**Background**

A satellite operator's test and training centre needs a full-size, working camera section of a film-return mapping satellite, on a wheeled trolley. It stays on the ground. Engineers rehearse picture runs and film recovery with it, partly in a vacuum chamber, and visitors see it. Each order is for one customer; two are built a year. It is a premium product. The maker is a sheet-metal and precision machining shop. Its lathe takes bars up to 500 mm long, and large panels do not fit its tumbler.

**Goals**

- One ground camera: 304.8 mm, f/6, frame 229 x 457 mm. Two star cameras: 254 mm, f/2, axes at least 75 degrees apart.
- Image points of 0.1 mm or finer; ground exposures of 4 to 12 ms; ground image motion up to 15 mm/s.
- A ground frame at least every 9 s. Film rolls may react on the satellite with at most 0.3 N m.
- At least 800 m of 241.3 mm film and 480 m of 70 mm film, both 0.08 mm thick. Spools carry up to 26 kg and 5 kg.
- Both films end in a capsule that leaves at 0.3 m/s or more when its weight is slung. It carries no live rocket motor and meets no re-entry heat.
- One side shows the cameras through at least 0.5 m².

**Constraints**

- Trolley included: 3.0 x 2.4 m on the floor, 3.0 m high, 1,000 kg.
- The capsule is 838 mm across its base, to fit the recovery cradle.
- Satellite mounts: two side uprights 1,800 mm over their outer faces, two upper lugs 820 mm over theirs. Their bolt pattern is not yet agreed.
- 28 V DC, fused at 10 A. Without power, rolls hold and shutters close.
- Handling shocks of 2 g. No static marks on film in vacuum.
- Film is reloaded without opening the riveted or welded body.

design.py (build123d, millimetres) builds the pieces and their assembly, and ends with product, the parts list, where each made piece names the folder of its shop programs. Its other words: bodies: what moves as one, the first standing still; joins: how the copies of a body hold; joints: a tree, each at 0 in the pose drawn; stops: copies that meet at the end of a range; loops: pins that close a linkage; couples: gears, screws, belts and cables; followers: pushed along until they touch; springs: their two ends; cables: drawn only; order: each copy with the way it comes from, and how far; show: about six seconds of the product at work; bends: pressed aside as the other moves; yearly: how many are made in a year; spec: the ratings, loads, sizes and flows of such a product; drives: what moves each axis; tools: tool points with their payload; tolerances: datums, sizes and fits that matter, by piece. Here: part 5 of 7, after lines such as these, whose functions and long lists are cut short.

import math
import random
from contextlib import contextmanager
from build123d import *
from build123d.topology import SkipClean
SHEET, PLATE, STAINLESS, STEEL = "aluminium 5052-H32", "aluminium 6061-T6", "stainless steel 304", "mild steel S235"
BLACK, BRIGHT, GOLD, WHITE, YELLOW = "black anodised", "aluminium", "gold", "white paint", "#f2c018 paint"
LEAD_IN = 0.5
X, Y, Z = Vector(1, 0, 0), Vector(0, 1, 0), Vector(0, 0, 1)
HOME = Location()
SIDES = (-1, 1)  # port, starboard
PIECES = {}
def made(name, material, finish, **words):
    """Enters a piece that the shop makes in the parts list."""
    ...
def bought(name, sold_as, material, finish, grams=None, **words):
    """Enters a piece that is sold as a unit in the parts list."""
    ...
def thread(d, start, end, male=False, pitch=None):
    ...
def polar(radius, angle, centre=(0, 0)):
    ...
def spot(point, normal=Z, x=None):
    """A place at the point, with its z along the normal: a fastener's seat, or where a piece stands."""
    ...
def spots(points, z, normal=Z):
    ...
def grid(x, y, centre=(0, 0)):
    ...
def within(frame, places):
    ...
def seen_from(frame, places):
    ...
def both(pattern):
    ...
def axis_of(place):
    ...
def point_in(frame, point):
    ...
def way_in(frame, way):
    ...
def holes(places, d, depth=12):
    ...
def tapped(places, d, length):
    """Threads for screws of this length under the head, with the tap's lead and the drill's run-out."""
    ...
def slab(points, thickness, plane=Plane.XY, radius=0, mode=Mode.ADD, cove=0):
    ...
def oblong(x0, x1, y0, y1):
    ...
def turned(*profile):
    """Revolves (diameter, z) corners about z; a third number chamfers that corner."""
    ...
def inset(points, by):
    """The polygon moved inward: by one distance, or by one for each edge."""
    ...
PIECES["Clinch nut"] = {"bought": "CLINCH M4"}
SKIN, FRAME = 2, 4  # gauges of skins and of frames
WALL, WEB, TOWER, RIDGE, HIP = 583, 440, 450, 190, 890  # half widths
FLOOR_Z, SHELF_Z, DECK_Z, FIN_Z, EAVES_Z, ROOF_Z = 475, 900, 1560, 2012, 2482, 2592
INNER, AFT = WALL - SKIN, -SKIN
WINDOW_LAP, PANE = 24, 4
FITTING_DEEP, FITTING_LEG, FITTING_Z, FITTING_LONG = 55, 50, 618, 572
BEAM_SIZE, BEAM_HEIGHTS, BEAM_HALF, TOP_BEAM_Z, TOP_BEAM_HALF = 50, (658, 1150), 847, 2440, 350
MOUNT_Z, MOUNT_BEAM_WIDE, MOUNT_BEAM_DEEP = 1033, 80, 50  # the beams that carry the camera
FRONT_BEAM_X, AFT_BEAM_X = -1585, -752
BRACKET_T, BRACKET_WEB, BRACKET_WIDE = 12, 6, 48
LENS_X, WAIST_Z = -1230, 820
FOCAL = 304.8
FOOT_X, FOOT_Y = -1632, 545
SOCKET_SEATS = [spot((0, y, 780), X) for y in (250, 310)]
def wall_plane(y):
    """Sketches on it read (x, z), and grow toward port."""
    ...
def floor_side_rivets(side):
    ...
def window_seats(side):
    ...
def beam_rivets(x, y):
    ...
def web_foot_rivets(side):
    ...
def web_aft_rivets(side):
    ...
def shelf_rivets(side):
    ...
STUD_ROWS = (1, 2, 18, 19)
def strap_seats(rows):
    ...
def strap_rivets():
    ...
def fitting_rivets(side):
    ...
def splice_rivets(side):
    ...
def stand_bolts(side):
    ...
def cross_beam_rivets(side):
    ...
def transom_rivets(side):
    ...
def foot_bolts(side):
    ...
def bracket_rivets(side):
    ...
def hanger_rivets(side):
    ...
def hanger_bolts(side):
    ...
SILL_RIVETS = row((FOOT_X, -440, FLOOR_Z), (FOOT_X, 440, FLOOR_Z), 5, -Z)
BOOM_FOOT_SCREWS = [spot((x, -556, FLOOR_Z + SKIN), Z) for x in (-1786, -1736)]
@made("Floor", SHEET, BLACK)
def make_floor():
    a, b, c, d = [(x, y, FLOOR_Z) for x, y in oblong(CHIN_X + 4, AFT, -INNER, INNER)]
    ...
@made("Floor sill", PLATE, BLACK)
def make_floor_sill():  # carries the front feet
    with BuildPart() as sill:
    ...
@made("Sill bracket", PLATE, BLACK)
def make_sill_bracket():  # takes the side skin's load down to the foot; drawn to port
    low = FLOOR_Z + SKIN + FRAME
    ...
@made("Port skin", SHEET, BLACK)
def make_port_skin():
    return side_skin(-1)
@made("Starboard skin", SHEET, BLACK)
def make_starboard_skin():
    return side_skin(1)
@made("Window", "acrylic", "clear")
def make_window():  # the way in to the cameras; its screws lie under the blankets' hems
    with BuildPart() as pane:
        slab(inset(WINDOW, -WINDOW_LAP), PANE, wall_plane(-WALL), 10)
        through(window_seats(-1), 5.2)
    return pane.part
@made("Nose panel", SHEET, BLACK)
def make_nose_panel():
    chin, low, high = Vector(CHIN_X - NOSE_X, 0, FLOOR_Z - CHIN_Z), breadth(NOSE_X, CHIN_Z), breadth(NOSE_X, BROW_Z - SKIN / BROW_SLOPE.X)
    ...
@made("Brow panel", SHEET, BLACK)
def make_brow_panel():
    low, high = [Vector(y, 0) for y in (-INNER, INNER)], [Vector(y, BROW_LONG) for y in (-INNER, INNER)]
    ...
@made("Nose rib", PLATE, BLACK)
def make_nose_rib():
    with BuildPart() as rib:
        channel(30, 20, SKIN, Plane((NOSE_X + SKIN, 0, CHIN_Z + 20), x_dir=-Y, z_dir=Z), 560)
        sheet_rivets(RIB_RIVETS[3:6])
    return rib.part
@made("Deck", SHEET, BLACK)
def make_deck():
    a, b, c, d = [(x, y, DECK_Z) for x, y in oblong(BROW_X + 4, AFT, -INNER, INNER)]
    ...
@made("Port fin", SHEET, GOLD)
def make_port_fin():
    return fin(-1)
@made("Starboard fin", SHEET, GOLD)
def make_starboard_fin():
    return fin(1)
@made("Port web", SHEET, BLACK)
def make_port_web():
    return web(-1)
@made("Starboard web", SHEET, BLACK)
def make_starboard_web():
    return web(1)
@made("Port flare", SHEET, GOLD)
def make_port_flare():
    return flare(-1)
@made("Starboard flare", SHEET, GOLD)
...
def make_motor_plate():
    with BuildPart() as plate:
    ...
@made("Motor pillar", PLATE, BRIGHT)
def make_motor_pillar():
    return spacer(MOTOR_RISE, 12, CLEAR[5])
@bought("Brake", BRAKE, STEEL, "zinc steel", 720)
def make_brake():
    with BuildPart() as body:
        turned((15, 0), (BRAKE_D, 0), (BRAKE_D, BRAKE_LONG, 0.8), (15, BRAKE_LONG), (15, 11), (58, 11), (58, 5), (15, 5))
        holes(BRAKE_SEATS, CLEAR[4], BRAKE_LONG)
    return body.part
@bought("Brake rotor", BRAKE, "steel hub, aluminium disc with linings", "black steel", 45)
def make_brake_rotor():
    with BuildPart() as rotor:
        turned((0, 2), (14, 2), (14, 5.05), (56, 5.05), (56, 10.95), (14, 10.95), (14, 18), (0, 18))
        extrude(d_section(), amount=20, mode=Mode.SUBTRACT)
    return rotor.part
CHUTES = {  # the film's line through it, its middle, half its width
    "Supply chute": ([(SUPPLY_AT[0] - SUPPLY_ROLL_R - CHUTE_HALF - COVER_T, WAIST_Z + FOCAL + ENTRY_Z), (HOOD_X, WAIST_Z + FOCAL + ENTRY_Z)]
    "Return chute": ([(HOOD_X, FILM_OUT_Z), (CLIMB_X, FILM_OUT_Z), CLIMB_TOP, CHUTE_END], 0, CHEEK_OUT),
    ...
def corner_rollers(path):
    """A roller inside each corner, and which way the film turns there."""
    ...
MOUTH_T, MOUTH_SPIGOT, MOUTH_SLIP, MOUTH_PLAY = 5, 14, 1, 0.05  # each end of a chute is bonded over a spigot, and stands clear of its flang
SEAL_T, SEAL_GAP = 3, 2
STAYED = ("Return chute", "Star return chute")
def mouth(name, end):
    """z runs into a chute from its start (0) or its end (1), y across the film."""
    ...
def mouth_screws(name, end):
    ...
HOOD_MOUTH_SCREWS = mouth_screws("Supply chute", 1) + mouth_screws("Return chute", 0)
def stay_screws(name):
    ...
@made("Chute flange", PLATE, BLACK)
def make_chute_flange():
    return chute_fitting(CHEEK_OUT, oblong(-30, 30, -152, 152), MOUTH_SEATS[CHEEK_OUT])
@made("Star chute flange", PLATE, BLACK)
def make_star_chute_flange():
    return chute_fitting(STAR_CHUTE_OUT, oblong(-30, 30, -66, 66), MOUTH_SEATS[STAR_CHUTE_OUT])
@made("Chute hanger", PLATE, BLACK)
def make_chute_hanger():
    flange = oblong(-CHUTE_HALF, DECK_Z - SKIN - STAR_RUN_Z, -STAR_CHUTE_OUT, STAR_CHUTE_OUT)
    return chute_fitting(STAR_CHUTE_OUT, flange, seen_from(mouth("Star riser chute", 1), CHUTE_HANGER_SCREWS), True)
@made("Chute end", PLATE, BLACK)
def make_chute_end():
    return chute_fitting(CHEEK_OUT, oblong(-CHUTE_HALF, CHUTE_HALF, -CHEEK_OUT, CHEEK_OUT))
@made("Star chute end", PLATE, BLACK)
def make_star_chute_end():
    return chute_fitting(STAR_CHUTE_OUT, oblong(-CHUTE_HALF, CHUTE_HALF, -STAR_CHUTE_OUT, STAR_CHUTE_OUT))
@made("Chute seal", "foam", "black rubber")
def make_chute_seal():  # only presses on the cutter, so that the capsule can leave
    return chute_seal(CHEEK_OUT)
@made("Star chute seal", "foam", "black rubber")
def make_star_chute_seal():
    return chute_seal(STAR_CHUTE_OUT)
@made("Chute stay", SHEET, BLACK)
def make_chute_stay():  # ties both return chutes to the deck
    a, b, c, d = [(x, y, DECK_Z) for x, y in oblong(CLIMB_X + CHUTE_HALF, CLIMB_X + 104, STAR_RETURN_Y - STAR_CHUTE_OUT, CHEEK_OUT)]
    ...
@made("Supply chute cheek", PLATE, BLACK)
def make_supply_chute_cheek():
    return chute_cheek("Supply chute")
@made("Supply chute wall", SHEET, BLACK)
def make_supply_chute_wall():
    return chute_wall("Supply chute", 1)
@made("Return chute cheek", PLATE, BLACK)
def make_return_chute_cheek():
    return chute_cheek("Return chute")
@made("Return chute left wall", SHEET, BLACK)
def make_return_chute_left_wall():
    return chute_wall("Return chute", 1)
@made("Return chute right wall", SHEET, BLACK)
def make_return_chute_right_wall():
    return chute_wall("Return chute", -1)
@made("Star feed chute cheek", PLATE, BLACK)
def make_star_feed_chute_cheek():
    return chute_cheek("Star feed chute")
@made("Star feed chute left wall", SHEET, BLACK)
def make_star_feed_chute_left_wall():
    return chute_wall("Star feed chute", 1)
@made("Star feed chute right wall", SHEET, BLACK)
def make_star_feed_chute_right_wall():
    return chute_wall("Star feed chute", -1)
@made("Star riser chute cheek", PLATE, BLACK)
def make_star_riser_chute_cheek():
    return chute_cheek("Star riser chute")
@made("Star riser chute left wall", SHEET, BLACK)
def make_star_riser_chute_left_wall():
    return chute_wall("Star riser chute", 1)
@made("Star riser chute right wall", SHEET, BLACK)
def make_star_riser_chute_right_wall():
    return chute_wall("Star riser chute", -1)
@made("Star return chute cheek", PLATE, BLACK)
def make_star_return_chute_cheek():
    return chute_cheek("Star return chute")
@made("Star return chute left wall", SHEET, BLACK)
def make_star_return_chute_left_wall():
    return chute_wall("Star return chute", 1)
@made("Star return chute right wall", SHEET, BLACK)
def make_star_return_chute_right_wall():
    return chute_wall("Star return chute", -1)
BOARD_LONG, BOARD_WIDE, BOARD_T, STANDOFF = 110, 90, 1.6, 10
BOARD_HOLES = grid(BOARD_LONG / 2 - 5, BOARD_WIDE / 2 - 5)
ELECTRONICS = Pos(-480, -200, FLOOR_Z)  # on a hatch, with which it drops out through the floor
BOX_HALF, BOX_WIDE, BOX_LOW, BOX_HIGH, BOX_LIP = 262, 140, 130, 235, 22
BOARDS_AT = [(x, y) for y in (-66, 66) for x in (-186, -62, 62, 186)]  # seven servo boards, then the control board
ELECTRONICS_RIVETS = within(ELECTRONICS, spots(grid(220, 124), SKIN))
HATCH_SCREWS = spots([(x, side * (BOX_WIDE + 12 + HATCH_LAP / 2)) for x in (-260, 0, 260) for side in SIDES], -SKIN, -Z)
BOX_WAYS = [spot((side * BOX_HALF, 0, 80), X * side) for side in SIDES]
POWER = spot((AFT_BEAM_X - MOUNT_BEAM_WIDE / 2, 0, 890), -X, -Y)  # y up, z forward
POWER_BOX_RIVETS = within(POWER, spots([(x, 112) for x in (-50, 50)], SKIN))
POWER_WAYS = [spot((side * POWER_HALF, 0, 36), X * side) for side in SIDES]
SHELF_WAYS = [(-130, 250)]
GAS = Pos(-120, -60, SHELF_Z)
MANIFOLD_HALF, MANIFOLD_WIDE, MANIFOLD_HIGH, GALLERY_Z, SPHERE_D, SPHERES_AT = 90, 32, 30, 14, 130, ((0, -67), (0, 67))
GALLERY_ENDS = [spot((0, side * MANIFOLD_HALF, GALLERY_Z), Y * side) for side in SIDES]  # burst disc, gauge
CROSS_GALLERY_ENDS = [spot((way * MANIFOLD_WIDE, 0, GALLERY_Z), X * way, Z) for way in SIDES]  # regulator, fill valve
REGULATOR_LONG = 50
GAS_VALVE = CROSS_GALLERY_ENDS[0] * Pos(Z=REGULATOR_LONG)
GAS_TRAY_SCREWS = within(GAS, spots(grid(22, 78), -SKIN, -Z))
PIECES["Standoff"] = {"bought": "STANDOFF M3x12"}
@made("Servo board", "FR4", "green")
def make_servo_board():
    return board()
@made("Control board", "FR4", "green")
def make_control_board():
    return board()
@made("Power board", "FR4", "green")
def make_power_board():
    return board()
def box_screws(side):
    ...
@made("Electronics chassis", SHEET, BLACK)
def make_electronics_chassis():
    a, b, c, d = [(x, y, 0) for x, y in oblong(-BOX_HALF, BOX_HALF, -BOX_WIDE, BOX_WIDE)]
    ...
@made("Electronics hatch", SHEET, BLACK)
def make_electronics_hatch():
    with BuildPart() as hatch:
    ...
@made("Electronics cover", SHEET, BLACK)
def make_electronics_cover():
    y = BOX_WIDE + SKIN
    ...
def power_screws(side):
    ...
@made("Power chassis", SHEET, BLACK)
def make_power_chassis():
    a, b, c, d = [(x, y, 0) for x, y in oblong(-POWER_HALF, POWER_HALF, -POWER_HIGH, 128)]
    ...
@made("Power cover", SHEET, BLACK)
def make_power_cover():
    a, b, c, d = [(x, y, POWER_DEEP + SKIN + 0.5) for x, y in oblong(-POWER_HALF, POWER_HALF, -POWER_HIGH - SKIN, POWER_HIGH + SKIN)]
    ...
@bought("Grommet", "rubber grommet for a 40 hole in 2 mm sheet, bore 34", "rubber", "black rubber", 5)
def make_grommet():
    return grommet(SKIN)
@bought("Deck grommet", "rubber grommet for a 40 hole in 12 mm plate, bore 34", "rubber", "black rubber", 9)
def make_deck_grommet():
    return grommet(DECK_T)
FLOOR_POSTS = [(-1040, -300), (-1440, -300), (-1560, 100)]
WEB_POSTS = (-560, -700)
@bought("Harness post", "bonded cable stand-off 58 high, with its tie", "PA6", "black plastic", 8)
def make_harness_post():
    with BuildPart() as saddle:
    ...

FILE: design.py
@bought("Socket", "circular panel socket for DC supply and signals, jam nut, shell 14, 19 contacts of 7.5 A, keyed", "aluminium", "#6b6a45 paint", 30, threads=[thread(22, (0, 0, 0), (0, 0, -16), True, 1)])
def make_socket():
    with BuildPart() as socket:
        turned((0, -16), (22, -16, LEAD_IN), (22, 0), (32, 0), (32, 3), (22, 3), (22, 16), (18, 16), (18, 5), (0, 5))
    return socket.part


PULL_AWAY, PULL_AWAY_LONG = "lanyard-release circular connector for DC supply and signals, jam nut, shell 14, 19 contacts of 7.5 A, keyed", 45
LANYARD_POST = spot((AFT, CAPSULE_PLUG[1], 2032), -X)
bought("Pull-away socket", PULL_AWAY, "aluminium", "#6b6a45 paint", 30, threads=PIECES["Socket"]["threads"])


@bought("Pull-away plug", PULL_AWAY, "aluminium", "#6b6a45 paint", 45)
def make_pull_away_plug():  # its lanyard unlocks it as the capsule leaves
    with BuildPart() as plug:
        turned((22.05, 3), (30, 3), (30, 30, 1), (20, 30), (20, PULL_AWAY_LONG, 1), (0, PULL_AWAY_LONG), (0, 5), (17.95, 5), (17.95, 16), (22.05, 16))
    return plug.part


@bought("Socket nut", "panel nut M22 x 1", "aluminium", "#6b6a45 paint", 4, threads=[thread(22, (0, 0, 0), (0, 0, 4), False, 1)])
def make_socket_nut():
    with BuildPart() as nut:
        with BuildSketch():
            RegularPolygon(27 / 2, 6, major_radius=False)
            Circle(11, mode=Mode.SUBTRACT)
        extrude(amount=4)
    return nut.part


@made("Gas manifold", PLATE, BRIGHT)
def make_gas_manifold():
    with BuildPart() as block:
        slab(oblong(-MANIFOLD_WIDE, MANIFOLD_WIDE, -MANIFOLD_HALF, MANIFOLD_HALF), MANIFOLD_HIGH, radius=6)
        tapped(spots(SPHERES_AT, MANIFOLD_HIGH), 10, 10)
        holes(GALLERY_ENDS, 8.5, MANIFOLD_HALF)
        holes(CROSS_GALLERY_ENDS, 8.5, MANIFOLD_WIDE)
        tapped(GALLERY_ENDS + CROSS_GALLERY_ENDS, 10, 10)  # each of the six units seats on the O-ring in its own shoulder
        tapped(seen_from(GAS, GAS_TRAY_SCREWS), 5, 12)
    return block.part


GAS_STEM = [thread(10, (0, 0, 0), (0, 0, -10), True)]


def gas_unit(*steps):
    """A stem M10 and a hexagon for the spanner, then (diameter, height) steps."""
    with BuildPart() as unit:
        turned((0, -10), (10, -10, 1), (10, 0), (0, 0))
        with BuildSketch():
            RegularPolygon(17 / 2, 6, major_radius=False)
        extrude(amount=8)
        for d, high in steps:
            turned(*oblong(0, d, 8, high))
    return unit.part


@bought("Fill valve", "charging valve with check and cap, 350 bar, M10 with O-ring", STAINLESS, "steel", 40, threads=GAS_STEM)
def make_fill_valve():
    return gas_unit((12, 30))


@bought("Burst disc", "burst disc unit, opens at 280 bar, M10 with O-ring", STAINLESS, "steel", 25, threads=GAS_STEM)
def make_burst_disc():
    return gas_unit((15, 16))


@bought("Gas gauge", "miniature pressure gauge 25 mm, 315 bar, back entry, M10 with O-ring", STAINLESS, "steel", 35, threads=GAS_STEM)
def make_gas_gauge():
    return gas_unit((25, 22))


@bought("Gas regulator", "in-line two-stage regulator, 200 to 0.5 bar, with relief valve, M10 with O-ring", STAINLESS, "steel", 170,
        threads=[*GAS_STEM, thread(10, (0, 0, REGULATOR_LONG), (0, 0, REGULATOR_LONG - 12))])
def make_gas_regulator():
    with BuildPart() as regulator:
        add(gas_unit((25, REGULATOR_LONG)))
        holes([Pos(Z=REGULATOR_LONG)], 10)
    return regulator.part


@bought("Gas sphere", "Ti-6Al-4V pressure sphere 130 mm, 1 litre, 200 bar working, 700 bar burst, M10 boss with O-ring", "titanium Ti-6Al-4V", "steel", 750, threads=GAS_STEM)
def make_gas_sphere():
    with BuildPart() as vessel:
        turned((0, -10), (10, -10, 1), (10, 0), (20, 0), (20, 44), (0, 44))
        with Locations((0, 0, 40 + SPHERE_D / 2)):
            Sphere(SPHERE_D / 2)
    return vessel.part


@bought("Gas valve", "solenoid bleed valve 24 V 3 W with orifice, M10 cartridge", STAINLESS, "steel", 90, threads=GAS_STEM)
def make_gas_valve():
    with BuildPart() as valve:
        turned((0, -10), (10, -10, 1), (10, 0), (18, 0), (18, 8), (24, 8), (24, 42, 1), (0, 42))
    return valve.part


ELBOW_D, ELBOW_PORT = 24, 7


@bought("Gas elbow", "bulkhead elbow M10 for 12 mm tube", "brass", "brass", 45, threads=[thread(10, (0, 0, 0), (0, 0, -12), True)])
def make_gas_elbow():
    with BuildPart() as elbow:
        turned((6, -12), (10, -12, 1), (10, 0), (ELBOW_D, 0), (ELBOW_D, 2 * ELBOW_PORT, 1), (0, 2 * ELBOW_PORT), (0, 10), (6, 10))
        holes([spot((ELBOW_D / 2, 0, ELBOW_PORT), X)], 5, ELBOW_D / 2)
    return elbow.part


@bought("Hood vent", "light-trap relief vent M10, opens at 1 mbar", "aluminium", BLACK, 10, threads=[thread(10, (0, 0, 0), (0, 0, -12), True)])
def make_hood_vent():  # lets the air out on the way up, and then holds the gas in
    with BuildPart() as vent:
        turned((0, -12), (10, -12, 1), (10, 0), (18, 0), (18, 12, 1), (0, 12))
    return vent.part


# ================================================================ THE REGISTER OF COPIES, BODIES AND STEPS
PLACES, BODIES, JOINS, ORDER = {}, {"frame": []}, [], []
JOINTS, STOPS, COUPLES, FOLLOWERS, LOOPS, SPRINGS, DRIVES, CABLES = [], [], [], [], [], [], [], []
SHAFTS, INNER_RINGS, FITTED = {}, [], {}
AT_HAND = [{"frame": HOME, "body": "frame", "steps": ORDER}]
HAND = {-1: "Port", 1: "Starboard"}
FLIP, HALF_TURN = Rot(X=180), Rot(Z=180)
MESH_LOSS = 0.9


def about(x):
    """Half a turn about the upright line at this station: takes a port piece to starboard."""
    return Pos(2 * x, 0) * HALF_TURN


def upside_down(z):
    """Half a turn about the line that runs aft at this height: takes a port piece to starboard."""
    return Pos(Z=2 * z) * FLIP


def here(point):
    return [round(v, 5) + 0 for v in point_in(AT_HAND[-1]["frame"], point)]


def heading(way):
    return [round(v, 7) + 0 for v in way_in(AT_HAND[-1]["frame"], way)]


@contextmanager
def datum(frame=HOME, body=None):
    """What follows is placed in this frame, and moves with this body."""
    AT_HAND.append({**AT_HAND[-1], "frame": AT_HAND[-1]["frame"] * frame, "body": body or AT_HAND[-1]["body"]})
    yield
    AT_HAND.pop()


@contextmanager
def group(name, way=Z, travel=100):
    """What follows is built on the bench, then brought in as one."""
    AT_HAND.append({**AT_HAND[-1], "steps": []})
    yield
    steps = AT_HAND.pop()["steps"]
    AT_HAND[-1]["steps"].append({"group": name, "steps": steps})
    step(["@" + name], way, travel)


def step(names, way, travel=0):
    """The way is a direction, the moves of a path, or a word for what is wound or threaded in place."""
    moves = {"in_place": way} if isinstance(way, str) else {"path": [heading(move) for move in way]} if isinstance(way, list) else {"from": heading(Vector(way).normalized()), "travel": travel}
    AT_HAND[-1]["steps"].append({"put": names, **moves})


def enter(piece, place=HOME, body=None, **joins):
    PLACES.setdefault(piece, []).append(AT_HAND[-1]["frame"] * place)
    name = f"{piece}-{len(PLACES[piece])}"
    BODIES.setdefault(body or AT_HAND[-1]["body"], []).append(name)
    JOINS.extend([name, other, how] for how, others in joins.items() for other in ([others] if isinstance(others, str) else others))
    return name


def put(piece, place=HOME, way=Z, travel=60, body=None, **joins):
    name = enter(piece, place, body, **joins)
    step([name], way, travel)
    return name


def seated(piece, seats, travel, body=None, then=(), **joins):
    """Pieces that each come in along their own axis; those that lie alike share a step. Then: their further way out."""
    alike = {}
    for seat in seats:
        alike.setdefault(tuple(round(v, 6) for v in axis_of(seat)), []).append(enter(piece, seat, body, **joins))
    for way, names in alike.items():
        step(names, [Vector(way) * travel, *then] if then else way, travel)
    return [name for names in alike.values() for name in names]


def standard(kind, code, size):
    PIECES[f"{kind} {size}"] = {"bought": f"{code} {size}"}
    return f"{kind} {size}"


def screws(d, length, seats, body=None, then=()):  # screws and set screws go in with vacuum-grade thread locker
    return seated(standard("Screw", "ISO4762", f"M{d}x{length}"), seats, length + 2, body, then)


def bolts(d, length, seats, grip, then=()):
    screws(d, length, seats)
    seated(standard("Nut", "ISO4032", f"M{d}"), [seat * Pos(Z=-grip) * FLIP for seat in seats], length - grip + 2, then=then)


def set_screw(seat, d=3, length=5, reach=12):
    seated(standard("Set screw", "ISO4026", f"M{d}x{length}"), [seat], reach)


def rivets(grip, over, *patterns):
    """Solid rivets, their tails upset over this copy, or over the newest copy of this piece."""
    copy = f"{over}-{len(PLACES[over])}" if over in PLACES else over
    seated(standard("Rivet", "RIVET", f"4x{grip}"), [seat for pattern in patterns for seat in pattern], grip + 6, stake=copy)


def dowels(d, length, seats, *into):
    """Driven in flush. Those that locate a joint go in once it is aligned, and its holes are reamed together."""
    return seated(standard("Dowel", "ISO2338", f"{d}x{length}"), [seat * Pos(Z=-length) for seat in seats], length + 12, press=into)


def clinch_nuts(seats, grip, sheet):
    """On the sheet's far side, for screws on these seats."""
    seated("Clinch nut", [seat * Pos(Z=-grip) * FLIP for seat in seats], 8, press=sheet)


def joint(name, place=HOME, span=None, on="frame", kind="hinge", **words):
    JOINTS.append({"name": name, "type": kind, "on": on, "moves": name, "at": here(place.position), "axis": heading(axis_of(place)), **({"range": list(span)} if span else {}), **words})


def stop(name, at, *between):
    STOPS.append({"joint": name, "at": at, "between": list(between)})


def shaft(piece, name, place=HOME, on="frame", span=None, way=None, travel=20):
    """A roller or shaft on a hinge of its own."""
    joint(name, place, span, on)
    SHAFTS[name] = put(piece, place, way or axis_of(place), travel, name)
    return SHAFTS[name]


def bearing(place, name, housing, kind="Bearing", way=Z, travel=12):
    """In its housing, for the body of this name."""
    with datum(place):
        rings = [enter(kind + " outer", press=housing), enter(kind + " inner", body=name)]
        step(rings, way, travel)
        INNER_RINGS.append((rings[1], name, here((0, 0, 0))))


def motor(kind, place, wall, name, flat=None):
    """Stands on its flange, with its screws on the wall's other side; its shaft belongs to the body of this name."""
    FITTED[name] = [enter(kind, place), enter(kind + " shaft", spot(place.position, axis_of(place), flat) if flat else place, name)]
    step(FITTED[name], -axis_of(place), MOTOR_SHAFT + 5)
    screws(3, wall + 4, within(place * Pos(Z=wall), MOTOR_SEATS))


def keyed(piece, place, name, way=Z, travel=16, reach=12):
    """A gear, cam or hub, with its set screw on the shaft's flat."""
    with datum(place, name):
        copy = put(piece, way=way, travel=travel)
        set_screw(set_screw_seat(HUB_LONG / 2), reach=reach)
    return copy


def mesh(follower, driver, wheels, teeth):
    COUPLES.append({"follows": follower, "drive": driver, "ratio": -teeth[1] / teeth[0], "between": list(wheels)})


def pinch(roller, metering, sleeve):
    COUPLES.append({"follows": roller, "drive": metering, "between": [SHAFTS[roller], sleeve], "friction": True})


def drive(name, rotor=None, ratio=1, meshes=0, **words):
    """Rates a joint from its motor and the ratio between them: degrees of the motor for one degree or mm of the joint."""
    pair = FITTED[rotor or name]
    torque, rpm = RATINGS[pair[0].split("-")[0]]
    rated = torque * ratio * MESH_LOSS**meshes * (math.radians(1000) if words.pop("slide", False) else 1)
    DRIVES.append({"joint": name, "by": pair, "rated": round(rated, 3), "peak": round(2 * rated, 3), "speed": round(6 * rpm / ratio), **words})


RATINGS = {"Servo": (1.5, 110), "Winder": (3, 60), "Compensation motor": (0.6, 300), "Shutter motor": (0.2, 1100), "Rotary actuator": (0.2, 150), "Torquer": (0.1, 150)}  # N m, rpm


def socket(seat, wall, pieces=("Socket",)):
    step([enter(piece, seat) for piece in pieces], axis_of(seat), 20)
    seated("Socket nut", [seat * Pos(Z=-wall) * FLIP], 20)


def fit_blade(blade, place, name):
    """A blade on its hub."""
    with datum(place, name):
        with group(name, -Z if "disc" not in blade else Z, 70 if "disc" in blade else 20):
            put("Blade hub")
            copy = put(blade, way=-Z)
            screws(3, 5, BLADE_SEATS)
        set_screw(set_screw_seat(BLADE_HUB_LONG - 5))
    return copy


def fit_leaf(pieces, kind, name, place, wall, span, count, case, hand, swing):
    """A leaf on its spindle between two walls, with a motor in the one and a bearing in the other."""
    motor(kind, place(0) * Pos(Z=-wall), wall, name, Plane(place(1)).x_dir)
    with datum(place(1)):
        joint(name, HOME if hand else FLIP, swing)
        with group(f"{name} spindle", Z, span + 20):
            SHAFTS[name] = put(pieces[0], body=name)
            for journal in pieces[2:]:
                SHAFTS[name] = put(journal, body=name, press=SHAFTS[name])
        bearing(Pos(Z=span + wall), name, case)
        with datum(body=name):
            set_screw(set_screw_seat(8))
            copy = put(pieces[1], HOME if hand else Pos(Z=span) * FLIP, X, 20)
            screws(3, 8, leaf_seats(span, count))
    drive(name)
    return copy


def fit_pawl(name, wall):
    pair = [enter("Pawl solenoid"), enter("Pawl", body=name)]
    step(pair, Z, 20)
    screws(3, wall + 4, within(Pos(Z=CHEEK_T - wall), PAWL_SEATS))
    joint(name, spot((PAWL_X, 0, PAWL_Z), -X), (0, PAWL_STROKE), kind="slide")
    DRIVES.append({"joint": name, "by": pair, "rated": 2, "peak": 5, "speed": 200})


# ================================================================ ASSEMBLY
def weld_trolley():
    with datum(Pos(TROLLEY_MID, 0, TUBE_Z)):
        sides = [put("Trolley side", Pos(Y=-TROLLEY_HALF + TUBE / 2))]
        cross = put("Trolley cross tube", Location((FOOT_X - TROLLEY_MID, 0, (TUBE - CROSS_TUBE) / 2 - PAD_T), 90), weld=sides[0])
        sides.append(put("Trolley side", HALF_TURN * Pos(Y=-TROLLEY_HALF + TUBE / 2), Y, weld=cross))
        ends = [put("Trolley end", Location((way * (TROLLEY_LONG - TUBE) / 2, 0, 0), 90 * way), X * way, 150, weld=sides) for way in SIDES]
        for (i, j), turn in zip(grid(1, 1), (0, 270, 90, 180)):
            put("Corner gusset", Location((i * (TROLLEY_LONG / 2 - TUBE), j * CROSS_HALF, TUBE / 2 - TUBE_R - GUSSET_T), turn), weld=[sides[j > 0], ends[i > 0]])
    for side in SIDES:
        put("Foot pad", HOME if side < 0 else about(FOOT_X), weld=cross)
        upright = put("Upright", HOME if side < 0 else about(FITTING_DEEP + UPRIGHT_T / 2), weld=sides[side > 0])
        put("Upright gusset", Pos(Y=(side > 0) * (2 * UPRIGHT_Y + 2 * GUSSET_T)), X + Z, weld=[upright, sides[side > 0]])
    for k, ((i, j), place) in enumerate(zip(grid(1, 1), CASTOR_PLACES), 1):
        with datum(place):
            put("Castor pad", way=-Z, weld=[sides[j > 0], ends[i > 0]])
            swivel, axle = Rot(Z=-90), Rot(Z=-90) * spot((-CASTOR_TRAIL, 0, CASTOR_WHEEL / 2 - CASTOR_HIGH), Y)
            step([enter("Castor plate"), enter("Castor fork", swivel, f"castor {k}"), enter("Castor wheel", axle, f"castor wheel {k}")], -Z, 40)
            joint(f"castor {k}")
            joint(f"castor wheel {k}", axle, on=f"castor {k}")
            screws(10, 16, CASTOR_BOLTS)
    for turn in (HOME, about(FOOT_X)):
        with datum(turn):
            put("Stand foot")
            screws(8, 16, STAND_FOOT_BOLTS)


def at_height(seats, low, high):
    return [seat for seat in seats if low < seat.position.Z < high]


def build_bulkhead_and_floor():
    with group("bulkhead", -X):
        put("Bulkhead half")
        for z in BEAM_HEIGHTS:
            put("Bulkhead beam", Pos(Z=z - BEAM_HEIGHTS[0]), X)
            if z == BEAM_HEIGHTS[0]:
                put("Bulkhead half", about(AFT / 2), -X)
            rivets(SKIN + FRAME, "Bulkhead beam", at_height(both(cross_beam_rivets), z - 1, z + 1))
        for side, turn in zip(SIDES, (HOME, upside_down(FITTING_Z + FITTING_LONG / 2))):
            with datum(turn):
                with group(f"{HAND[side].lower()} fitting", X):
                    put("Interface fitting")
                    put("Fitting strap", way=-Y)
                    rivets(SKIN + FRAME, "Interface fitting", strap_rivets())
                    bolts(4, 25, [seat * Pos(Z=-SKIN - FRAME) * FLIP for seat in strap_seats(STUD_ROWS)], SKIN + FRAME)
                put("Hip cleat", way=-X)
            rivets(2 * SKIN + FRAME, "Hip cleat", fitting_rivets(side), splice_rivets(side))
        for seat in SOCKET_SEATS + [opposite(seat) for seat in SOCKET_SEATS]:
            socket(seat, SKIN)
    bolts(10, 30, both(stand_bolts), UPRIGHT_T + FRAME)
    with group("floor", -X):
        clinch_nuts(within(ELECTRONICS, HATCH_SCREWS), 2 * SKIN, put("Floor"))
        seated("Harness post", spots(FLOOR_POSTS, FLOOR_Z + SKIN), 10, glue="Floor-1")
        put("Floor sill")
        rivets(SKIN + FRAME, "Floor sill", SILL_RIVETS)
        put("Boom foot", way=-Z)
        screws(6, 12, BOOM_FOOT_SCREWS)
    rivets(2 * SKIN, "Floor", at_height(both(transom_rivets), 0, SHELF_Z))
    for turn in (HOME, about(FOOT_X)):
        put("Sill bracket", turn)
    bolts(8, 35, both(foot_bolts), BRACKET_T + FRAME + SKIN + FOOT_T)
    with datum(DOORS), group("doors"):
        frame = put("Door frame")
        for side in SIDES:
            fit_leaf(("Door spindle", "Thermal door", "Door journal"), "Servo", f"{HAND[side].lower()} door", lambda _: door_place(side), FRAME, DOOR_SPAN, 4, frame, side < 0, (0, DOOR_SWING))
    rivets(SKIN + FRAME, "Floor", DOOR_FRAME_RIVETS)


def fit_boards(chassis, boards):
    for board, at in boards:
        with datum(Pos(*at)):
            for point in BOARD_HOLES:
                put("Standoff", Pos(*point), -Z, 16, press=chassis)
            put(board, Pos(Z=STANDOFF + SKIN))
            screws(3, 6, spots(BOARD_HOLES, STANDOFF + SKIN + BOARD_T))


def fit_box(name, boards, cover_seats, ways):
    chassis = put(f"{name} chassis")
    clinch_nuts(cover_seats, 2 * SKIN, chassis)
    seated("Grommet", ways, 10, snap=chassis)
    fit_boards(chassis, boards)


def fit_electronics():
    with datum(ELECTRONICS):
        with group("electronics box", -Z, BOX_HIGH + 20):
            fit_box("Electronics", zip(["Servo board"] * 7 + ["Control board"], BOARDS_AT), both(box_screws), BOX_WAYS)
            put("Electronics hatch", way=-Z)
            rivets(2 * SKIN, "Electronics hatch", seen_from(ELECTRONICS, ELECTRONICS_RIVETS))
            put("Electronics cover", travel=260)
            screws(4, 8, both(box_screws))
        screws(4, 8, HATCH_SCREWS)


def build_aft_bay():
    for side in SIDES:
        put(f"{HAND[side]} web", way=Z - X)
        rivets(2 * SKIN, f"{HAND[side]} web", web_foot_rivets(side), web_aft_rivets(side))
    with group("shelf", Z, 700):
        seated("Grommet", spots(SHELF_WAYS, SHELF_Z), 10, snap=put("Shelf"))
        put("Shelf bearer", way=-Z)
        rivets(SKIN + FRAME, "Shelf bearer", bearer_rivets("Shelf"))
        with datum(GAS):
            with group("gas supply"):
                put("Gas manifold")
                seated("Gas sphere", spots(SPHERES_AT, MANIFOLD_HIGH), 14)
                for piece, seat in zip(("Burst disc", "Gas gauge", "Gas regulator", "Fill valve", "Gas valve"), (*GALLERY_ENDS, *CROSS_GALLERY_ENDS, GAS_VALVE)):
                    seated(piece, [seat], 14)
        screws(5, 12, GAS_TRAY_SCREWS)
        build_cassette("Terrain", Z)
        screws(6, 16, SUPPLY_SCREWS)
    rivets(2 * SKIN, "Shelf", both(shelf_rivets))
    seated("Harness post", [spot((x, SKIN - WEB, PLATEN.position.Z + GAS_INLET[1]), Y) for x in WEB_POSTS], 10, glue="Port web-1")
    with group("aft camera beam", -X, 200):
        put("Aft camera beam")
        with datum(POWER):
            with group("power box"):
                fit_box("Power", [("Power board", (0, 0))], both(power_screws), POWER_WAYS)
                put("Power cover", travel=70)
                screws(4, 8, both(power_screws))
        rivets(SKIN + FRAME, "Aft camera beam", POWER_BOX_RIVETS)
    rivets(SKIN + FRAME, "Aft camera beam", both(beam_rivets(AFT_BEAM_X - 10, WEB)))


def fit_core(film, load, place=HOME):
    travel = FILMS[film][0] + 10
    put(f"{film} {load}", place, travel=travel, linked=put(f"{film} core", place, travel=travel))


def build_supply_spool(film):
    """About the middle of its core."""
    fit_core(film, "roll")
    trunnions = []
    for turn in (HOME, FLIP):
        with datum(turn * Pos(Z=FILMS[film][0] / 2)):
            put(f"{film} flange")
            trunnions.append(put("Trunnion"))
            screws(5, 20, spool_seats(DISC_OUT))
    return trunnions


def build_cassette(film, way):
    name, half = f"{film.lower()} supply", FILMS[film][0] / 2
    inner, outer = half + CASSETTE_GAP, half + CASSETTE_GAP + END_T
    with group(f"{name} cassette", way, 300), datum(CASSETTES[film] * TURN_OVER):
        joint(name)
        plates = [put(f"{film} end plate", Pos(Z=inner))]
        bearing(Pos(Z=inner), f"{name} drive end", plates[0], "Trunnion bearing", -Z)
        with group(f"{name} spool", -Z), datum(body=name):
            SHAFTS.update(zip((f"{name} drive end", f"{name} brake end"), build_supply_spool(film)))
        put(f"{film} drum", TURN_OVER, -Z, 2 * inner + 10, glue=plates[0])
        for at in cassette_ties(film):
            put(f"{film} cassette tie", Pos(*at, -inner), -Z)
        screws(5, 25, spots(cassette_ties(film), outer))
        with datum(TURN_OVER):
            bearing(exit_roller(film) * FLIP * Pos(Z=outer), f"{name} exit roller", plates[0])
            shaft(f"{film} exit roller", f"{name} exit roller", exit_roller(film), travel=2 * outer)
            with group(f"{name} lid"):
                plates.append(put(f"{film} lid", Pos(Z=inner)))
                bearing(Pos(Z=inner), f"{name} brake end", plates[1], "Trunnion bearing", -Z)
            screws(5, 25, spots(cassette_ties(film), outer))
            bearing(exit_roller(film) * Pos(Z=outer), f"{name} exit roller", plates[1])
        step([enter("Brake", TURN_OVER * Pos(Z=outer)), enter("Brake rotor", FLIP * Pos(Z=outer), name)], -Z, 30)
        screws(4, 45, within(TURN_OVER * Pos(Z=outer), BRAKE_SEATS))
        wheel = keyed("Spool gear", Pos(Z=outer + GEAR_GAP), name)
        for at in MOTOR_PILLARS:
            put("Motor pillar", Pos(*at, outer))
        with group(f"{name} motor"):
            put("Motor plate", Pos(Z=outer + MOTOR_RISE))
            flat = polar(1, meshed((0, 0), SPOOL_GEAR, 0, SPOOL_MOTOR_AT, PINION, -45))
            motor("Servo", spot((*SPOOL_MOTOR_AT, outer + MOTOR_RISE + MOTOR_PLATE_T), -Z), MOTOR_PLATE_T, f"{name} motor", flat)
            pinion = keyed("Pinion", spot((*SPOOL_MOTOR_AT, outer + MOTOR_RISE - GEAR_GAP), -Z, flat), f"{name} motor")
        screws(5, 40, spots(MOTOR_PILLARS, outer + MOTOR_RISE + MOTOR_PLATE_T))
        joint(f"{name} motor", Pos(*SPOOL_MOTOR_AT, outer + MOTOR_RISE))
    for end in ("drive", "brake"):
        BODIES[name] += BODIES.pop(f"{name} {end} end")
    mesh(f"{name} motor", name, (pinion, wheel), (PINION, SPOOL_GEAR))
    drive(name, f"{name} motor", SPOOL_GEAR / PINION, 1, brake=True)


def fit_side_skins():
    for side in SIDES:
        with group(f"{HAND[side].lower()} side", Y * side):
            skin = put(f"{HAND[side]} skin")
            if side < 0:
                clinch_nuts(window_seats(side), SKIN, skin)
            else:
                put("Baffle panel", way=-Y)
                rivets(2 * SKIN, "Baffle panel", window_seats(side))
            put("Beam hanger", HOME if side < 0 else about(FRONT_BEAM_X), Y * -side)
            rivets(SKIN + FRAME, "Beam hanger", hanger_rivets(side))
        rivets(2 * SKIN, "Floor", floor_side_rivets(side))
        rivets(SKIN + BRACKET_WEB, f"Sill bracket-{1 + (side > 0)}", bracket_rivets(side))


def fit_window():
    put("Window", way=-Y)
    screws(4, 8, [seat * Pos(Z=PANE) for seat in window_seats(-1)])


def fill(stack, cell):
    """Each element is centred on its seat or spacer, and silicone is poured round them all."""
    potted, travel = [cell], 180
    for k, (element, seat, top) in enumerate(stations(stack)):
        if element in CROWNS:
            crown, way = CROWNS[element]
            with group(f"{cell.lower()} doublet", Z, travel):
                potted.append(put(element, Pos(Z=seat)))
                put(crown, Pos(Z=top - rim(crown) if way > 0 else seat - CEMENT - rim(crown)), Z * way, glue=potted[-1])
        else:
            potted.append(put(element, Pos(Z=seat), travel=travel))
        if STACKS[stack][1][k][1]:
            put(f"{stack} spacer {'ABC'[k]}", Pos(Z=top), travel=travel)
    put(f"{stack} potting", way="poured", glue=potted)


def lens_cell(stack, piece):
    with group(f"{stack.lower()} cell", Z, 40):
        cell = put(piece)
        if stack == "Front":
            put("Orange filter", Pos(Z=1), travel=CELL_LONG, glue=cell)
        fill(stack, cell)
        put(f"{stack} retainer")
        screws(3, 8, RETAINER_SCREWS[stack])


def build_lens():
    tub = put("Shutter housing")
    discs, angles = ("fast disc", "slow disc"), [135]
    wheel_angle = meshed(DISC_AT[0], PINION, angles[0], SHUTTER_MOTOR_AT, WHEEL)
    angles.append(meshed(SHUTTER_MOTOR_AT, WHEEL, wheel_angle, DISC_AT[1], SLOW_PINION, -135))
    motor("Shutter motor", Pos(*SHUTTER_MOTOR_AT, -TUB_OUT), TUB_FLOOR, "shutter motor", polar(1, wheel_angle))
    for name, at in zip(discs, DISC_AT):
        bearing(spot((*at, -TUB_OUT), -Z), name, tub)
    with datum(FLIP * Pos(Z=NOSE_GAP)):
        lens_cell("Front", "Lens cell")
    screws(4, 16, cell_screws(-1))
    mount = put("Star mount", BENCH_ON_LENS, -X)
    screws(6, 20, STAR_MOUNT_SCREWS)
    dowels(4, 24, STAR_MOUNT_DOWELS, tub, mount)
    joint("shutter motor", Pos(*SHUTTER_MOTOR_AT))
    wheel = keyed("Wheel", Location((*SHUTTER_MOTOR_AT, GEAR_GAP - TUB_IN), wheel_angle), "shutter motor", reach=130)
    set_screw(KEY_HOLE, 8, TUB_WALL)
    pinions = [None, None]
    for k, pinion in ((1, "Slow pinion"), (0, "Pinion")):
        with datum(Location(DISC_AT[k], angles[k])), group(f"{discs[k]} spindle"):
            shaft("Shutter spindle", discs[k])
            pinions[k] = keyed(pinion, Pos(Z=GEAR_GAP - TUB_IN), discs[k], way=-Z, travel=30)
            if k == 0:
                fit_blade("Shutter disc", Pos(Z=DISC_Z[0]), discs[0])
    fit_blade("Shutter disc", Location((*DISC_AT[1], DISC_Z[1]), angles[1]), discs[1])
    mesh("shutter motor", discs[0], (wheel, pinions[0]), (WHEEL, PINION))
    mesh(discs[1], "shutter motor", (pinions[1], wheel), (SLOW_PINION, WHEEL))
    drive(discs[0], "shutter motor", PINION / WHEEL, 1)
    ring_place = Location((*DISC_AT[1], TUB_OUT + GEAR_GAP), angles[1])
    with group("shutter lid"):
        lid = put("Shutter lid")
        for name, at in zip(discs, DISC_AT):
            bearing(Pos(*at, TUB_OUT), name, lid)
        step([enter("Encoder reader", SHUTTER_READER), enter("Encoder ring", ring_place, discs[1])], Z, 20)
        screws(3, 16, within(SHUTTER_READER, READER_SEATS))
        motor("Torquer", spot((*CAPPING_AT, TUB_OUT), -Z), TUB_FLOOR, "capping shutter", CAPPING_AT)
        pins = dowels(4, 30, CAPPING_STOPS, lid)
        with datum(Pos(Z=NOSE_GAP)):
            lens_cell("Rear", "Rear lens cell")
        screws(4, 16, cell_screws(1))
        blade = fit_blade("Capping blade", spot((*CAPPING_AT, CAPPING_Z), Z, CAPPING_AT), "capping shutter")
    joint("capping shutter", Pos(*CAPPING_AT), (CAPPING_SWING, 0))
    for at, pin in zip((0, CAPPING_SWING), pins):
        stop("capping shutter", at, blade, pin)
    drive("capping shutter")
    screws(4, 16, LID_SCREWS)
    dowels(4, 16, LID_DOWELS, lid, tub)
    with datum(ring_place, discs[1]):
        set_screw(set_screw_seat(14))
    with datum(FLIP * Pos(Z=CELL_TOP)):
        hood = put("Lens hood")
        screws(5, 30, flange_screws(FILTER_Z, Z))
        gasket = put("Filter gasket", Pos(Z=FILTER_Z), glue=hood)
        put("Graded filter", Pos(Z=FILTER_TOP - FILTER_T), glue=gasket)
        put("Filter retainer")
        screws(3, 8, FILTER_SCREWS)
        put("Hood heater", Pos(Z=5), travel=HOOD_LONG, glue=hood)
    put("Housing tape", spot((23, -TUB[1][1], 0), -Y), -Y, glue=tub)

def build_star_lens(side):
    hand = HAND[side].lower()
    board = put("Lens board")
    put("Star focus shim")
    with group(f"{hand} star barrel"):
        barrel = put("Star barrel")
        fill("Star", barrel)
        put("Star retainer")
        put("Star data block", STAR_DATA_BLOCK, -Y, 20, glue=barrel)
    screws(4, 20, BARREL_SCREWS)
    dowels(4, 24, BARREL_DOWELS, board, barrel)
    put("Star platen", way=-Z, glue=board)
    with datum(HOME if side > 0 else HALF_TURN):
        case = put("Shutter case")
        screws(4, 16, CASE_SCREWS)
        pins = dowels(4, 28, [leaf_stop(way) for way in SIDES], case)
        for k, (way, pin) in enumerate(zip(SIDES, pins), 1):
            name, place = f"{hand} leaf {k}", lambda opened: leaf_place(way, opened * LEAF_OPEN)
            stop(name, LEAF_OPEN, fit_leaf(("Star spindle", "Star leaf"), "Torquer", name, place, CASE_WALL, STAR_SPAN, 2, case, way < 0, (LEAF_OPEN - 90, LEAF_OPEN)), pin)
        if side < 0:
            put("Case tape", spot((-CASE_HALF, -70, BARREL_END + 13), -X, Y), -X, glue=case)
        bezel = put("Bezel")
        screws(3, 8, BEZEL_SCREWS)
        put("Bezel foil", glue=bezel)
    return board


def fasten_boards(way, deck, boards):
    screws(4, 16, on_both_boards(board_screws(way)) + apex_screw(way))
    for side, board in zip(SIDES, boards):
        dowels(4, 16, within(star_lens(side), board_dowels(way)), deck, board)


def build_star_bench():
    rollers = [*[(f"star roller {k}", at) for k, at in enumerate(STAR_IDLERS, 1)], ("star transport", STAR_METER)]
    decks, boards = [put("Lower star deck")], []
    seated("Star gland", [STAR_GLAND], 10)
    for side in SIDES:
        with group(f"{HAND[side].lower()} turn bar"):
            foot = put("Turn bar foot", bar_foot(side))
            put("Turn bar", turn_bar(side), axis_of(turn_bar(side)), 20, press=foot)
        screws(4, 16, within(bar_foot(side), FOOT_SCREWS))
        with datum(star_lens(side)), group(f"{HAND[side].lower()} star lens", Y, 160):
            boards.append(build_star_lens(side))
    put("Apex post", travel=160)
    fasten_boards(-1, decks[0], boards)
    for name, at in rollers:
        bearing(spot((*at, -BENCH_OUT), -Z), name, decks[0])
    for name, at in rollers[:-1]:
        shaft("Star roller", name, Pos(*at))
    with group("star metering roller", Z, 170):
        sleeve = put("Star metering sleeve", Pos(*STAR_METER), travel=140, body="star transport", glue=shaft("Star metering roller", "star transport", Pos(*STAR_METER)))
    pinch(rollers[-2][0], "star transport", sleeve)
    flat = polar(1, meshed(STAR_METER, GEAR, 0, STAR_MOTOR_AT, SLOW_PINION, 143))
    with group("upper star deck", Z, 130):
        decks.append(put("Star deck"))
        motor("Servo", Pos(*STAR_MOTOR_AT, BENCH_IN), BENCH_T, "star transport motor", flat)
        motor("Servo", spot((*SHOE_CAM, BENCH_OUT), -Z), BENCH_T, "star cam", -X)
        keyed("Eccentric", spot((*SHOE_CAM, SHOE_TOP + HUB_LONG + 2.5), -Z, -X), "star cam")
        with datum(SHOE_RAIL):
            step([enter("Press rail"), enter("Press rail carriage", body="star press")], Z, 20)
            screws(3, 10, rail_seats("Press rail"))
        with datum(body="star press"):
            with group("star press", -Z):
                shoe = put("Star press shoe")
                for side in SIDES:
                    put("Star press pad", star_lens(side) * Pos(4 * side, 0, -SHOE_BACK), axis_of(star_lens(side)), 20, glue=shoe)
            screws(3, 6, within(SHOE_RAIL, spots(CARRIAGE_HOLES, RAIL_HIGH + SHOE_T)))
    fasten_boards(1, decks[1], boards)
    for name, at in rollers:
        bearing(Pos(*at, BENCH_OUT), name, decks[1], travel=22)
    wheel = keyed("Gear", Pos(*STAR_METER, BENCH_OUT + GEAR_GAP), "star transport")
    pinion = keyed("Slow pinion", spot((*STAR_MOTOR_AT, BENCH_OUT + GEAR_GAP), Z, flat), "star transport motor")
    joint("star transport motor", Pos(*STAR_MOTOR_AT, BENCH_OUT))
    mesh("star transport motor", "star transport", (pinion, wheel), (SLOW_PINION, GEAR))
    drive("star transport", "star transport motor", GEAR / SLOW_PINION, 1)
    joint("star cam", Pos(*SHOE_CAM, BENCH_OUT))
    joint("star press", spot(SHOE_RAIL.position, X), (0, 2 * THROW), kind="slide")
    LOOPS.append({"between": ["star press", "star cam"], "type": "slot", "at": here((SHOE_CAM[0] - THROW, 0, SHOE_TOP - SHOE_T / 2)), "axis": heading(Z), "along": heading(Y)})
    drive("star cam")
    for side in SIDES:
        put(f"Star {HAND[side].lower()} blind", way=X + Y * side, travel=80, glue=decks)
    return decks


def cammed_shaft(name, at, y, way, travel):
    with group(name, way, travel):
        shaft("Cross shaft", name, across(at, 0, -1, 90))
        return [keyed("Eccentric", across(at, side * (y - HUB_LONG - FACE / 2), side, 90), name, travel=PLATE_OUT) for side in SIDES]


def clamp_flexure(z, to):
    clamp = put("Flexure clamp", Pos(Z=z), X, 10)
    screws(3, 8, flexure_screws(1, z))
    dowels(3, 10, flexure_dowels(1, z), clamp, to)


def build_platen(blocks):
    with datum(body="platen"):
        with group("platen"):
            frame = put("Platen frame")
            put("Grid potting", way="poured", glue=[frame, put("Grid plate")])
            put("Data block", Pos(*DATA_BLOCK_AT, -FRAME_T), -Z, 12, glue=frame)
            for point in FIDUCIALS:
                put("Fiducial lamp", Pos(*point, -FRAME_T), -Z, 12, glue=frame)
            for turn in (HOME, HALF_TURN):
                with datum(turn):
                    put("Flexure", way=X)
                    clamp_flexure(FLEXURE_ROWS[1], frame)
            with datum(body="press"), group("press"):
                plate = put("Pressure plate")
                put("Press pad", way=-Z, glue=plate)
                for point in GUIDES:
                    put("Guide pin", Pos(*point, PRESS_TOP - PRESS_T), press=plate)
                yokes = [put("Press yoke", turn) for turn in (HOME, HALF_TURN)]
                screws(4, 8, both(yoke_screws))
            for point in GUIDES:
                spring = put("Press spring", Pos(*point, PRESS_TOP))
                SPRINGS.append({"copy": spring, "from": ["press", here((*point, PRESS_TOP))], "to": ["platen", here((*point, BRIDGE_Z - BUSH_LIP))]})
            for point in PILLARS:
                put("Bridge pillar", Pos(*point))
            with group("press bridge"):
                seated("Guide bush", spots(GUIDES, BRIDGE_Z, -Z), 20, press=put("Press bridge"))
            screws(4, 50, spots(PILLARS, BRIDGE_Z + BRIDGE_T))
    for turn, block in zip((HOME, HALF_TURN), blocks):
        with datum(turn):
            clamp_flexure(FLEXURE_ROWS[0], block)
    for side, seat in zip(SIDES, FMC_SPRINGS):
        spring = put("Platen spring", seat, -X)
        SPRINGS.append({"copy": spring, "from": ["frame", here(seat.position)], "to": ["platen", here(seat.position + X * FMC_SPRING["fitted_length"])]})
        with datum(Pos(Y=(side - 1) * CAM_Y)), group(f"{HAND[side].lower()} abutment", -X, 60):
            dowels(6, 32, [PLATEN_STOP], put("Spring abutment"))
        screws(4, 20, abutment_screws(side))
    joint("platen", spot((FRAME_HALF + FLEXURE_T / 2, 0, sum(FLEXURE_ROWS) / 2), X), (-THROW, THROW), kind="slide", flexes="Flexure-1")
    joint("press", Pos(Z=PRESS_TOP), (-2 * THROW, 0), "platen", "slide")
    FOLLOWERS.append({"joint": "platen", "between": [frame, cammed_shaft("compensation", FMC_SHAFT_AT, CAM_Y, X, 60)[0]], "toward": 1})
    FOLLOWERS.append({"joint": "press", "between": [yokes[0], cammed_shaft("press cam", PRESS_SHAFT_AT, YOKE_Y, -Y, 260)[1]], "toward": -1})


GEARED = {  # its motor, its shaft, the side of its gears, and the angle of its flat
    "transport": ("Servo", METER_OUT, 1, 0),
    "shuttle shaft": ("Servo", SHUTTLE_SHAFT_AT, -1, -90),
    "press cam": ("Servo", PRESS_SHAFT_AT, -1, 90),
    "compensation": ("Compensation motor", FMC_SHAFT_AT, -1, 90),
}
PINION_ANGLES = {name: meshed(at, GEAR, angle, motor_at, PINION) for (name, (_, at, _, angle)), motor_at in zip(GEARED.items(), DRIVE_AT.values())}
MOTORS_AT = dict(zip(GEARED, DRIVE_AT.values()))
TRAIN = [("transport", METER_OUT, GEAR), ("idler wheel 1", WHEELS_AT[1], WHEEL), ("idler wheel 2", WHEELS_AT[0], WHEEL), ("feed roller", METER_IN, FEED_GEAR)]
AXLES = {**{f"film roller {k}": at for k, at in enumerate(IDLERS, 1)}, **{name: at for name, at, _ in TRAIN}, **{name: sizes[1] for name, sizes in GEARED.items()}}


def build_transport_side(side, deck):
    with group(f"{HAND[side].lower()} transport plate", Y * side, 130):
        plate = put("Transport plate", Pos(Y=(side > 0) * (PLATE_IN + PLATE_OUT)))
        with datum(rail_place(side)):
            step([enter("Shuttle rail"), enter("Shuttle rail carriage", body="shuttle")], Z, 20)
            screws(3, 10, rail_seats("Shuttle rail"))
        pins = dowels(6, 24, [across(at, side * PLATE_OUT, side) for at in SHUTTLE_STOPS], plate)
        for name, (kind, _, its_side, _) in GEARED.items():
            if its_side == side:
                motor(kind, across(MOTORS_AT[name], side * PLATE_IN, side), PLATE_T, f"{name} motor", Plane(across((0, 0), 0, side, PINION_ANGLES[name])).x_dir)
        if side > 0:
            step([enter("Encoder reader", FMC_READER), enter("Encoder ring", across(FMC_SHAFT_AT, PLATE_IN - GEAR_GAP, -1, 90), "compensation")], -Y, 20)
            screws(3, 16, within(FMC_READER, READER_SEATS))
            with datum(PLATEN_LOCK):
                fit_pawl("platen lock", PLATE_T)
    screws(5, 25, plate_foot_screws(side))
    dowels(4, 24, plate_dowels(side), deck, plate)
    for name, at in AXLES.items():
        bearing(across(at, side * PLATE_OUT, side), name, plate, travel=22)
    return pins


def build_shuttle():
    """Pressed together on the bench, where an anvil backs each bearing and each roller's far end."""
    cheeks, racks, rollers = {}, {}, [(f"shuttle roller {k}", at) for k, at in enumerate(SHUTTLE_ROLLERS, 1)]
    with datum(body="shuttle"), group("shuttle", -Y, 320):
        for side in (1, -1):
            with group(f"{HAND[side].lower()} shuttle cheek", Y * side):
                cheeks[side] = put("Shuttle cheek", HOME if side < 0 else about(SHUTTLE_AT[0]))
                racks[side] = put("Rack", Pos(SHUTTLE_AT[0], side * (CHEEK_OUT + FACE / 2), RACK_PITCH_Z), Y * side)
                screws(3, 10, rack_screws(side))
            for name, at in rollers:
                bearing(across(at, side * CHEEK_OUT, side), name, cheeks[side])
            if side > 0:
                for name, at in rollers:
                    shaft("Short film roller", name, across(at, 0), "shuttle")
                put("Shuttle tie", across(SHUTTLE_TIE_AT, CHEEK_OUT - CHUTE_CHEEK), -Y)
            screws(4, 12, [across(SHUTTLE_TIE_AT, side * CHEEK_OUT, side)])
    return cheeks[1], racks[-1]


def fasten_shuttle(side):
    """To its carriage. The screws come down between its rollers, clear of the motors' ends."""
    screws(3, 8, within(rail_place(side), spots(CARRIAGE_HOLES, RAIL_HIGH + CHUTE_CHEEK)), "shuttle", [Y * -side * 120, Z * 200])


def train_gear(teeth, place, name):
    if teeth != FEED_GEAR:
        return keyed("Wheel" if teeth == WHEEL else "Gear", place, name)
    keyed("Slip hub", place, name, reach=SLIP_D / 2)
    with datum(place, name):
        wheel = put("Feed gear")
        put("Slip hub nut", Pos(Z=SLIP_FACE))
    return wheel


def build_transport(deck):
    pins = build_transport_side(1, deck)
    cheek, rack = build_shuttle()
    fasten_shuttle(1)
    for way, pin in zip(SIDES, pins):
        stop("shuttle", way * SHUTTLE_TRAVEL, cheek, pin)
    with datum(across(FMC_SHAFT_AT, PLATE_IN - GEAR_GAP, -1, 90), "compensation"):
        set_screw(set_screw_seat(14))
    for k, at in enumerate(IDLERS, 1):
        shaft("Film roller", f"film roller {k}", across(at, 0), travel=320)
    angles = [0]
    for (_, a, teeth), (_, b, other) in zip(TRAIN, TRAIN[1:]):
        angles.append(meshed(a, teeth, angles[-1], b, other))
    for (name, at, teeth), angle in zip(TRAIN, angles):
        if teeth == WHEEL:
            shaft("Cross shaft", name, across(at, 0, 1, angle), way=-Y, travel=320)
        else:
            with group(name, -Y, 320):
                sleeve = put("Metering sleeve", across(at, 0), Y, 300, name, glue=shaft("Metering roller", name, across(at, 0, 1, angle)))
            pinch(f"film roller {IDLERS.index(PINCHES[at == METER_OUT]) + 1}", name, sleeve)
    with group("shuttle shaft", -Y, 320):
        shaft("Cross shaft", "shuttle shaft", across(SHUTTLE_SHAFT_AT, 0, -1, -90))
        pinions = [keyed("Pinion", across(SHUTTLE_SHAFT_AT, side * (CHEEK_OUT - HUB_LONG), side, -90), "shuttle shaft", travel=50) for side in SIDES]
    for at in TIES_AT:
        put("Transport tie", across(at, PLATE_IN), -Y, 320)
    screws(5, 20, [across(at, PLATE_OUT, 1) for at in TIES_AT])
    build_transport_side(-1, deck)
    screws(5, 20, [across(at, -PLATE_OUT) for at in TIES_AT])
    fasten_shuttle(-1)
    gears = {name: train_gear(teeth, across(at, PLATE_OUT + GEAR_GAP, 1, angle), name) for (name, at, teeth), angle in zip(TRAIN, angles)}
    for (driver, _, teeth), (name, _, other) in zip(TRAIN, TRAIN[1:]):
        mesh(name, driver, (gears[name], gears[driver]), (other, teeth))
    for name, (_, at, side, angle) in GEARED.items():
        wheel = gears.get(name) or keyed("Gear", across(at, side * (PLATE_OUT + GEAR_GAP), side, angle), name)
        place = across(MOTORS_AT[name], side * (PLATE_OUT + GEAR_GAP), side, PINION_ANGLES[name])
        joint(f"{name} motor", place)
        mesh(f"{name} motor", name, (keyed("Pinion", place, f"{name} motor"), wheel), (PINION, GEAR))
        if name != "shuttle shaft":
            drive(name, f"{name} motor", GEAR / PINION, 1)
    per_mm = 360 / (math.pi * MODULE * PINION)
    joint("shuttle", spot((SHUTTLE_AT[0], 0, SHUTTLE_AT[1]), X), (-SHUTTLE_TRAVEL, SHUTTLE_TRAVEL), kind="slide")
    COUPLES.append({"follows": "shuttle shaft", "drive": "shuttle", "ratio": per_mm, "between": [pinions[0], rack]})
    drive("shuttle", "shuttle shaft motor", per_mm * GEAR / PINION, 2, slide=True)
    with group("transport hood", Z, PLATE_TOP + PLATEN_HIGH + 10):
        clinch_nuts(seen_from(PLATEN, HOOD_MOUTH_SCREWS), MOUTH_T + HOOD_T, put("Transport hood"))
    screws(4, 10, HOOD_SCREWS)
    fit_hood_side(1)


def fit_hood_side(side, way=-Y):
    with datum(HOME if side < 0 else about((HOOD_FRONT + HOOD_AFT) / 2)):
        with group(f"{HAND[side].lower()} hood side", way, 30):
            pan = put("Hood side")
            clinch_nuts(hood_side_screws(-1), 2 * HOOD_T, pan)
            seated("Gas elbow" if side < 0 else "Hood vent", [across(GAS_INLET, -HOOD_HALF)], 16)
            seated(standard("Nut", "ISO4032", "M10"), [across(GAS_INLET, HOOD_T - HOOD_HALF, 1)], 16)
            if side < 0:
                put("Hood heater pad", spot((-39, -HOOD_HALF, 47), -Y), -Y, glue=pan)
                put("Hood stiffener", spot((0, -HOOD_HALF, 210), -Y), -Y, glue=pan)
        screws(4, 8, hood_side_screws(-1), then=[-Y * 150])
        for corner in inset(HOOD_OPENING, HOOD_NOTCH / 2):
            put("Corner seal", across((corner.X, corner.Y), HOOD_T - HOOD_HALF, 1), "poured", glue=pan)


def fit_camera():
    with datum(LENS), group("camera", Z, 1100):
        build_lens()
        put("Focus shim")
        head = put("Lens head")
        screws(5, 20, flange_screws(HEAD_Z + HOOD_FLOOR, Z))
        dowels(4, 16, CELL_DOWELS, head, "Rear lens cell-1")
        with group("camera deck"):
            deck, blocks = put("Camera deck"), []
            seated("Deck grommet", [Pos(*CAMERA_WAY, DECK_TOP)], 20, snap=deck)
            put("Hood gasket", Pos(Z=FOCAL), glue=deck)
            for turn in (HOME, HALF_TURN):
                with datum(turn * Pos(Z=FOCAL)):
                    blocks.append(put("Flexure block"))
                    screws(4, 25, flexure_block_screws(1))
                    dowels(4, 24, flexure_block_dowels(1), deck, blocks[-1])
        screws(6, 25, HEAD_SCREWS)
        dowels(4, 24, HEAD_DOWELS, deck, head)
        with datum(Pos(Z=FOCAL)):
            build_platen(blocks)
            build_transport(deck)
        for side, turn in zip(SIDES, (HOME, HALF_TURN)):
            with datum(turn):
                with group(f"{HAND[side].lower()} oven half", -Y, 200):
                    half = put("Oven half")
                    put("Oven heater", spot((0, OVEN_T - OVEN_WIDE, 130), Y), Y, glue=half)
                screws(4, 10, OVEN_SCREWS)
                put("Oven blanket", wall_plane(-OVEN_WIDE - OVEN_STAND_OFF).location, -Y, 20, glue=half)
        with datum(BENCH_ON_LENS):
            with group("star bench", -X, 400):
                star_decks = build_star_bench()
            for way, star_deck in zip(SIDES, star_decks):
                screws(5, 20, tongue_screws(way))
                dowels(4, 16, tongue_dowels(way), star_deck, "Star mount-1")
        with datum(LENS.inverse()):
            put("Front camera beam", way=-Y, travel=2 * WALL)
            put("Mount pad", Pos(FRONT_BEAM_X, 0, MOUNT_Z), -X)
        bolts(10, 40, spots(MOUNTS[:1], DECK_TOP), MOUNT_GRIP)
    for side in SIDES:
        bolts(6, 16, hanger_bolts(side), 2 * FRAME, [Y * -side * 60, -Z * 140])
    for x, y in MOUNTS[1:]:
        put("Mount pad", Pos(LENS_X + x, y, MOUNT_Z), Y * math.copysign(1, y))
    bolts(10, 40, within(LENS, spots(MOUNTS[1:], DECK_TOP)), MOUNT_GRIP)


MOUNT_GRIP = WAIST_Z + DECK_TOP - MOUNT_Z + FRAME


CHUTE_FITTINGS = {  # at its start and at its end
    "Supply chute": ("Chute flange", "Chute flange"),
    "Return chute": ("Chute flange", "Chute end"),
    "Star feed chute": ("Star chute flange", "Star chute flange"),
    "Star riser chute": ("Star chute flange", "Chute hanger"),
    "Star return chute": (None, "Star chute end"),
}


def fit_chute(name, screwed=(), way=Z, on=()):  # each is bonded on the bench with black epoxy, which seals it against light
    path, middle, half = CHUTES[name]
    rollers = [(f"{name.lower()} roller {k}", at) for k, (at, _) in enumerate(corner_rollers(path), 1)]
    sheets = [(f"{name} left wall", HOME), (f"{name} right wall", HOME)] if rollers else [(f"{name} wall", HOME), (f"{name} wall", upside_down(path[0][1]))]
    with group(name.lower(), way, 200):
        with datum(Pos(Y=middle)):
            cheeks = [put(f"{name} cheek", Pos(Y=half - CHUTE_CHEEK / 2), glue=on)]
            walls = [put(*sheets[0], -Y, glue=cheeks[0])]
            with group(f"{name.lower()} wall", -Y, 60):
                walls.append(put(*sheets[1], glue=cheeks[0]))
                if name in STAYED:
                    clinch_nuts(seen_from(Pos(Y=middle), stay_screws(name)), SKIN + COVER_T, walls[1])
            for body, at in rollers:
                bearing(across(at, half, 1), body, cheeks[0])
                shaft("Short film roller" if half == CHEEK_OUT else "Star chute roller", body, across(at, 0), travel=2 * half + 10)
            cheeks.append(put(f"{name} cheek", Pos(Y=CHUTE_CHEEK / 2 - half), -Y, glue=[*walls, *on]))
            for body, at in rollers:
                bearing(across(at, -half), body, cheeks[1])
        for end, piece in enumerate(CHUTE_FITTINGS[name]):
            sealed = end and name in STAYED
            with datum(mouth(name, end) * Pos(Z=SEAL_GAP * sealed)):
                if piece:
                    fitting = put(piece, way=-Z, travel=20, glue=cheeks)
                if sealed:
                    put(piece.replace("end", "seal"), way=-Z, glue=fitting)
    for end in screwed:
        screws(4, 12, mouth_screws(name, end))


def fit_baffle():
    with datum(SIGHT):
        with group("baffle throat", way_in(SIGHT.inverse(), Z), 1000):
            pins = dowels(4, 30, [SAFETY_STOP], put("Baffle throat"))
            motor("Rotary actuator", spot((*SAFETY_AT, THROAT_Z), -Z), FRAME, "safety shutter")
            blade = fit_blade("Safety blade", Pos(*SAFETY_AT, THROAT_Z - FRAME - GEAR_GAP - BLADE_HUB_LONG), "safety shutter")
        joint("safety shutter", Pos(*SAFETY_AT, THROAT_Z), (0, SAFETY_SWING))
        stop("safety shutter", SAFETY_SWING, blade, *pins)
        drive("safety shutter")
        rivets(SKIN + FRAME, "Baffle throat", seen_from(SIGHT, THROAT_RIVETS))
        with group("baffle", Z, MOUTH_Z - THROAT_Z):
            half = put("Baffle half", HALF_TURN)
            halves = [half, put("Baffle half", way=X + Y, travel=300, weld=half)]
            for letter, z in zip("ABC", VANE_STATIONS):
                put(f"Baffle vane {letter}", travel=MOUTH_Z - z + 10, weld=halves)
            put("Sun sensor", Pos(0, SUN_SENSOR_Y, THROAT_Z + SKIN), Z, 800, glue=half)
        rivets(SKIN + FRAME, "Baffle throat", HORN_RIVETS, within(HALF_TURN, HORN_RIVETS))
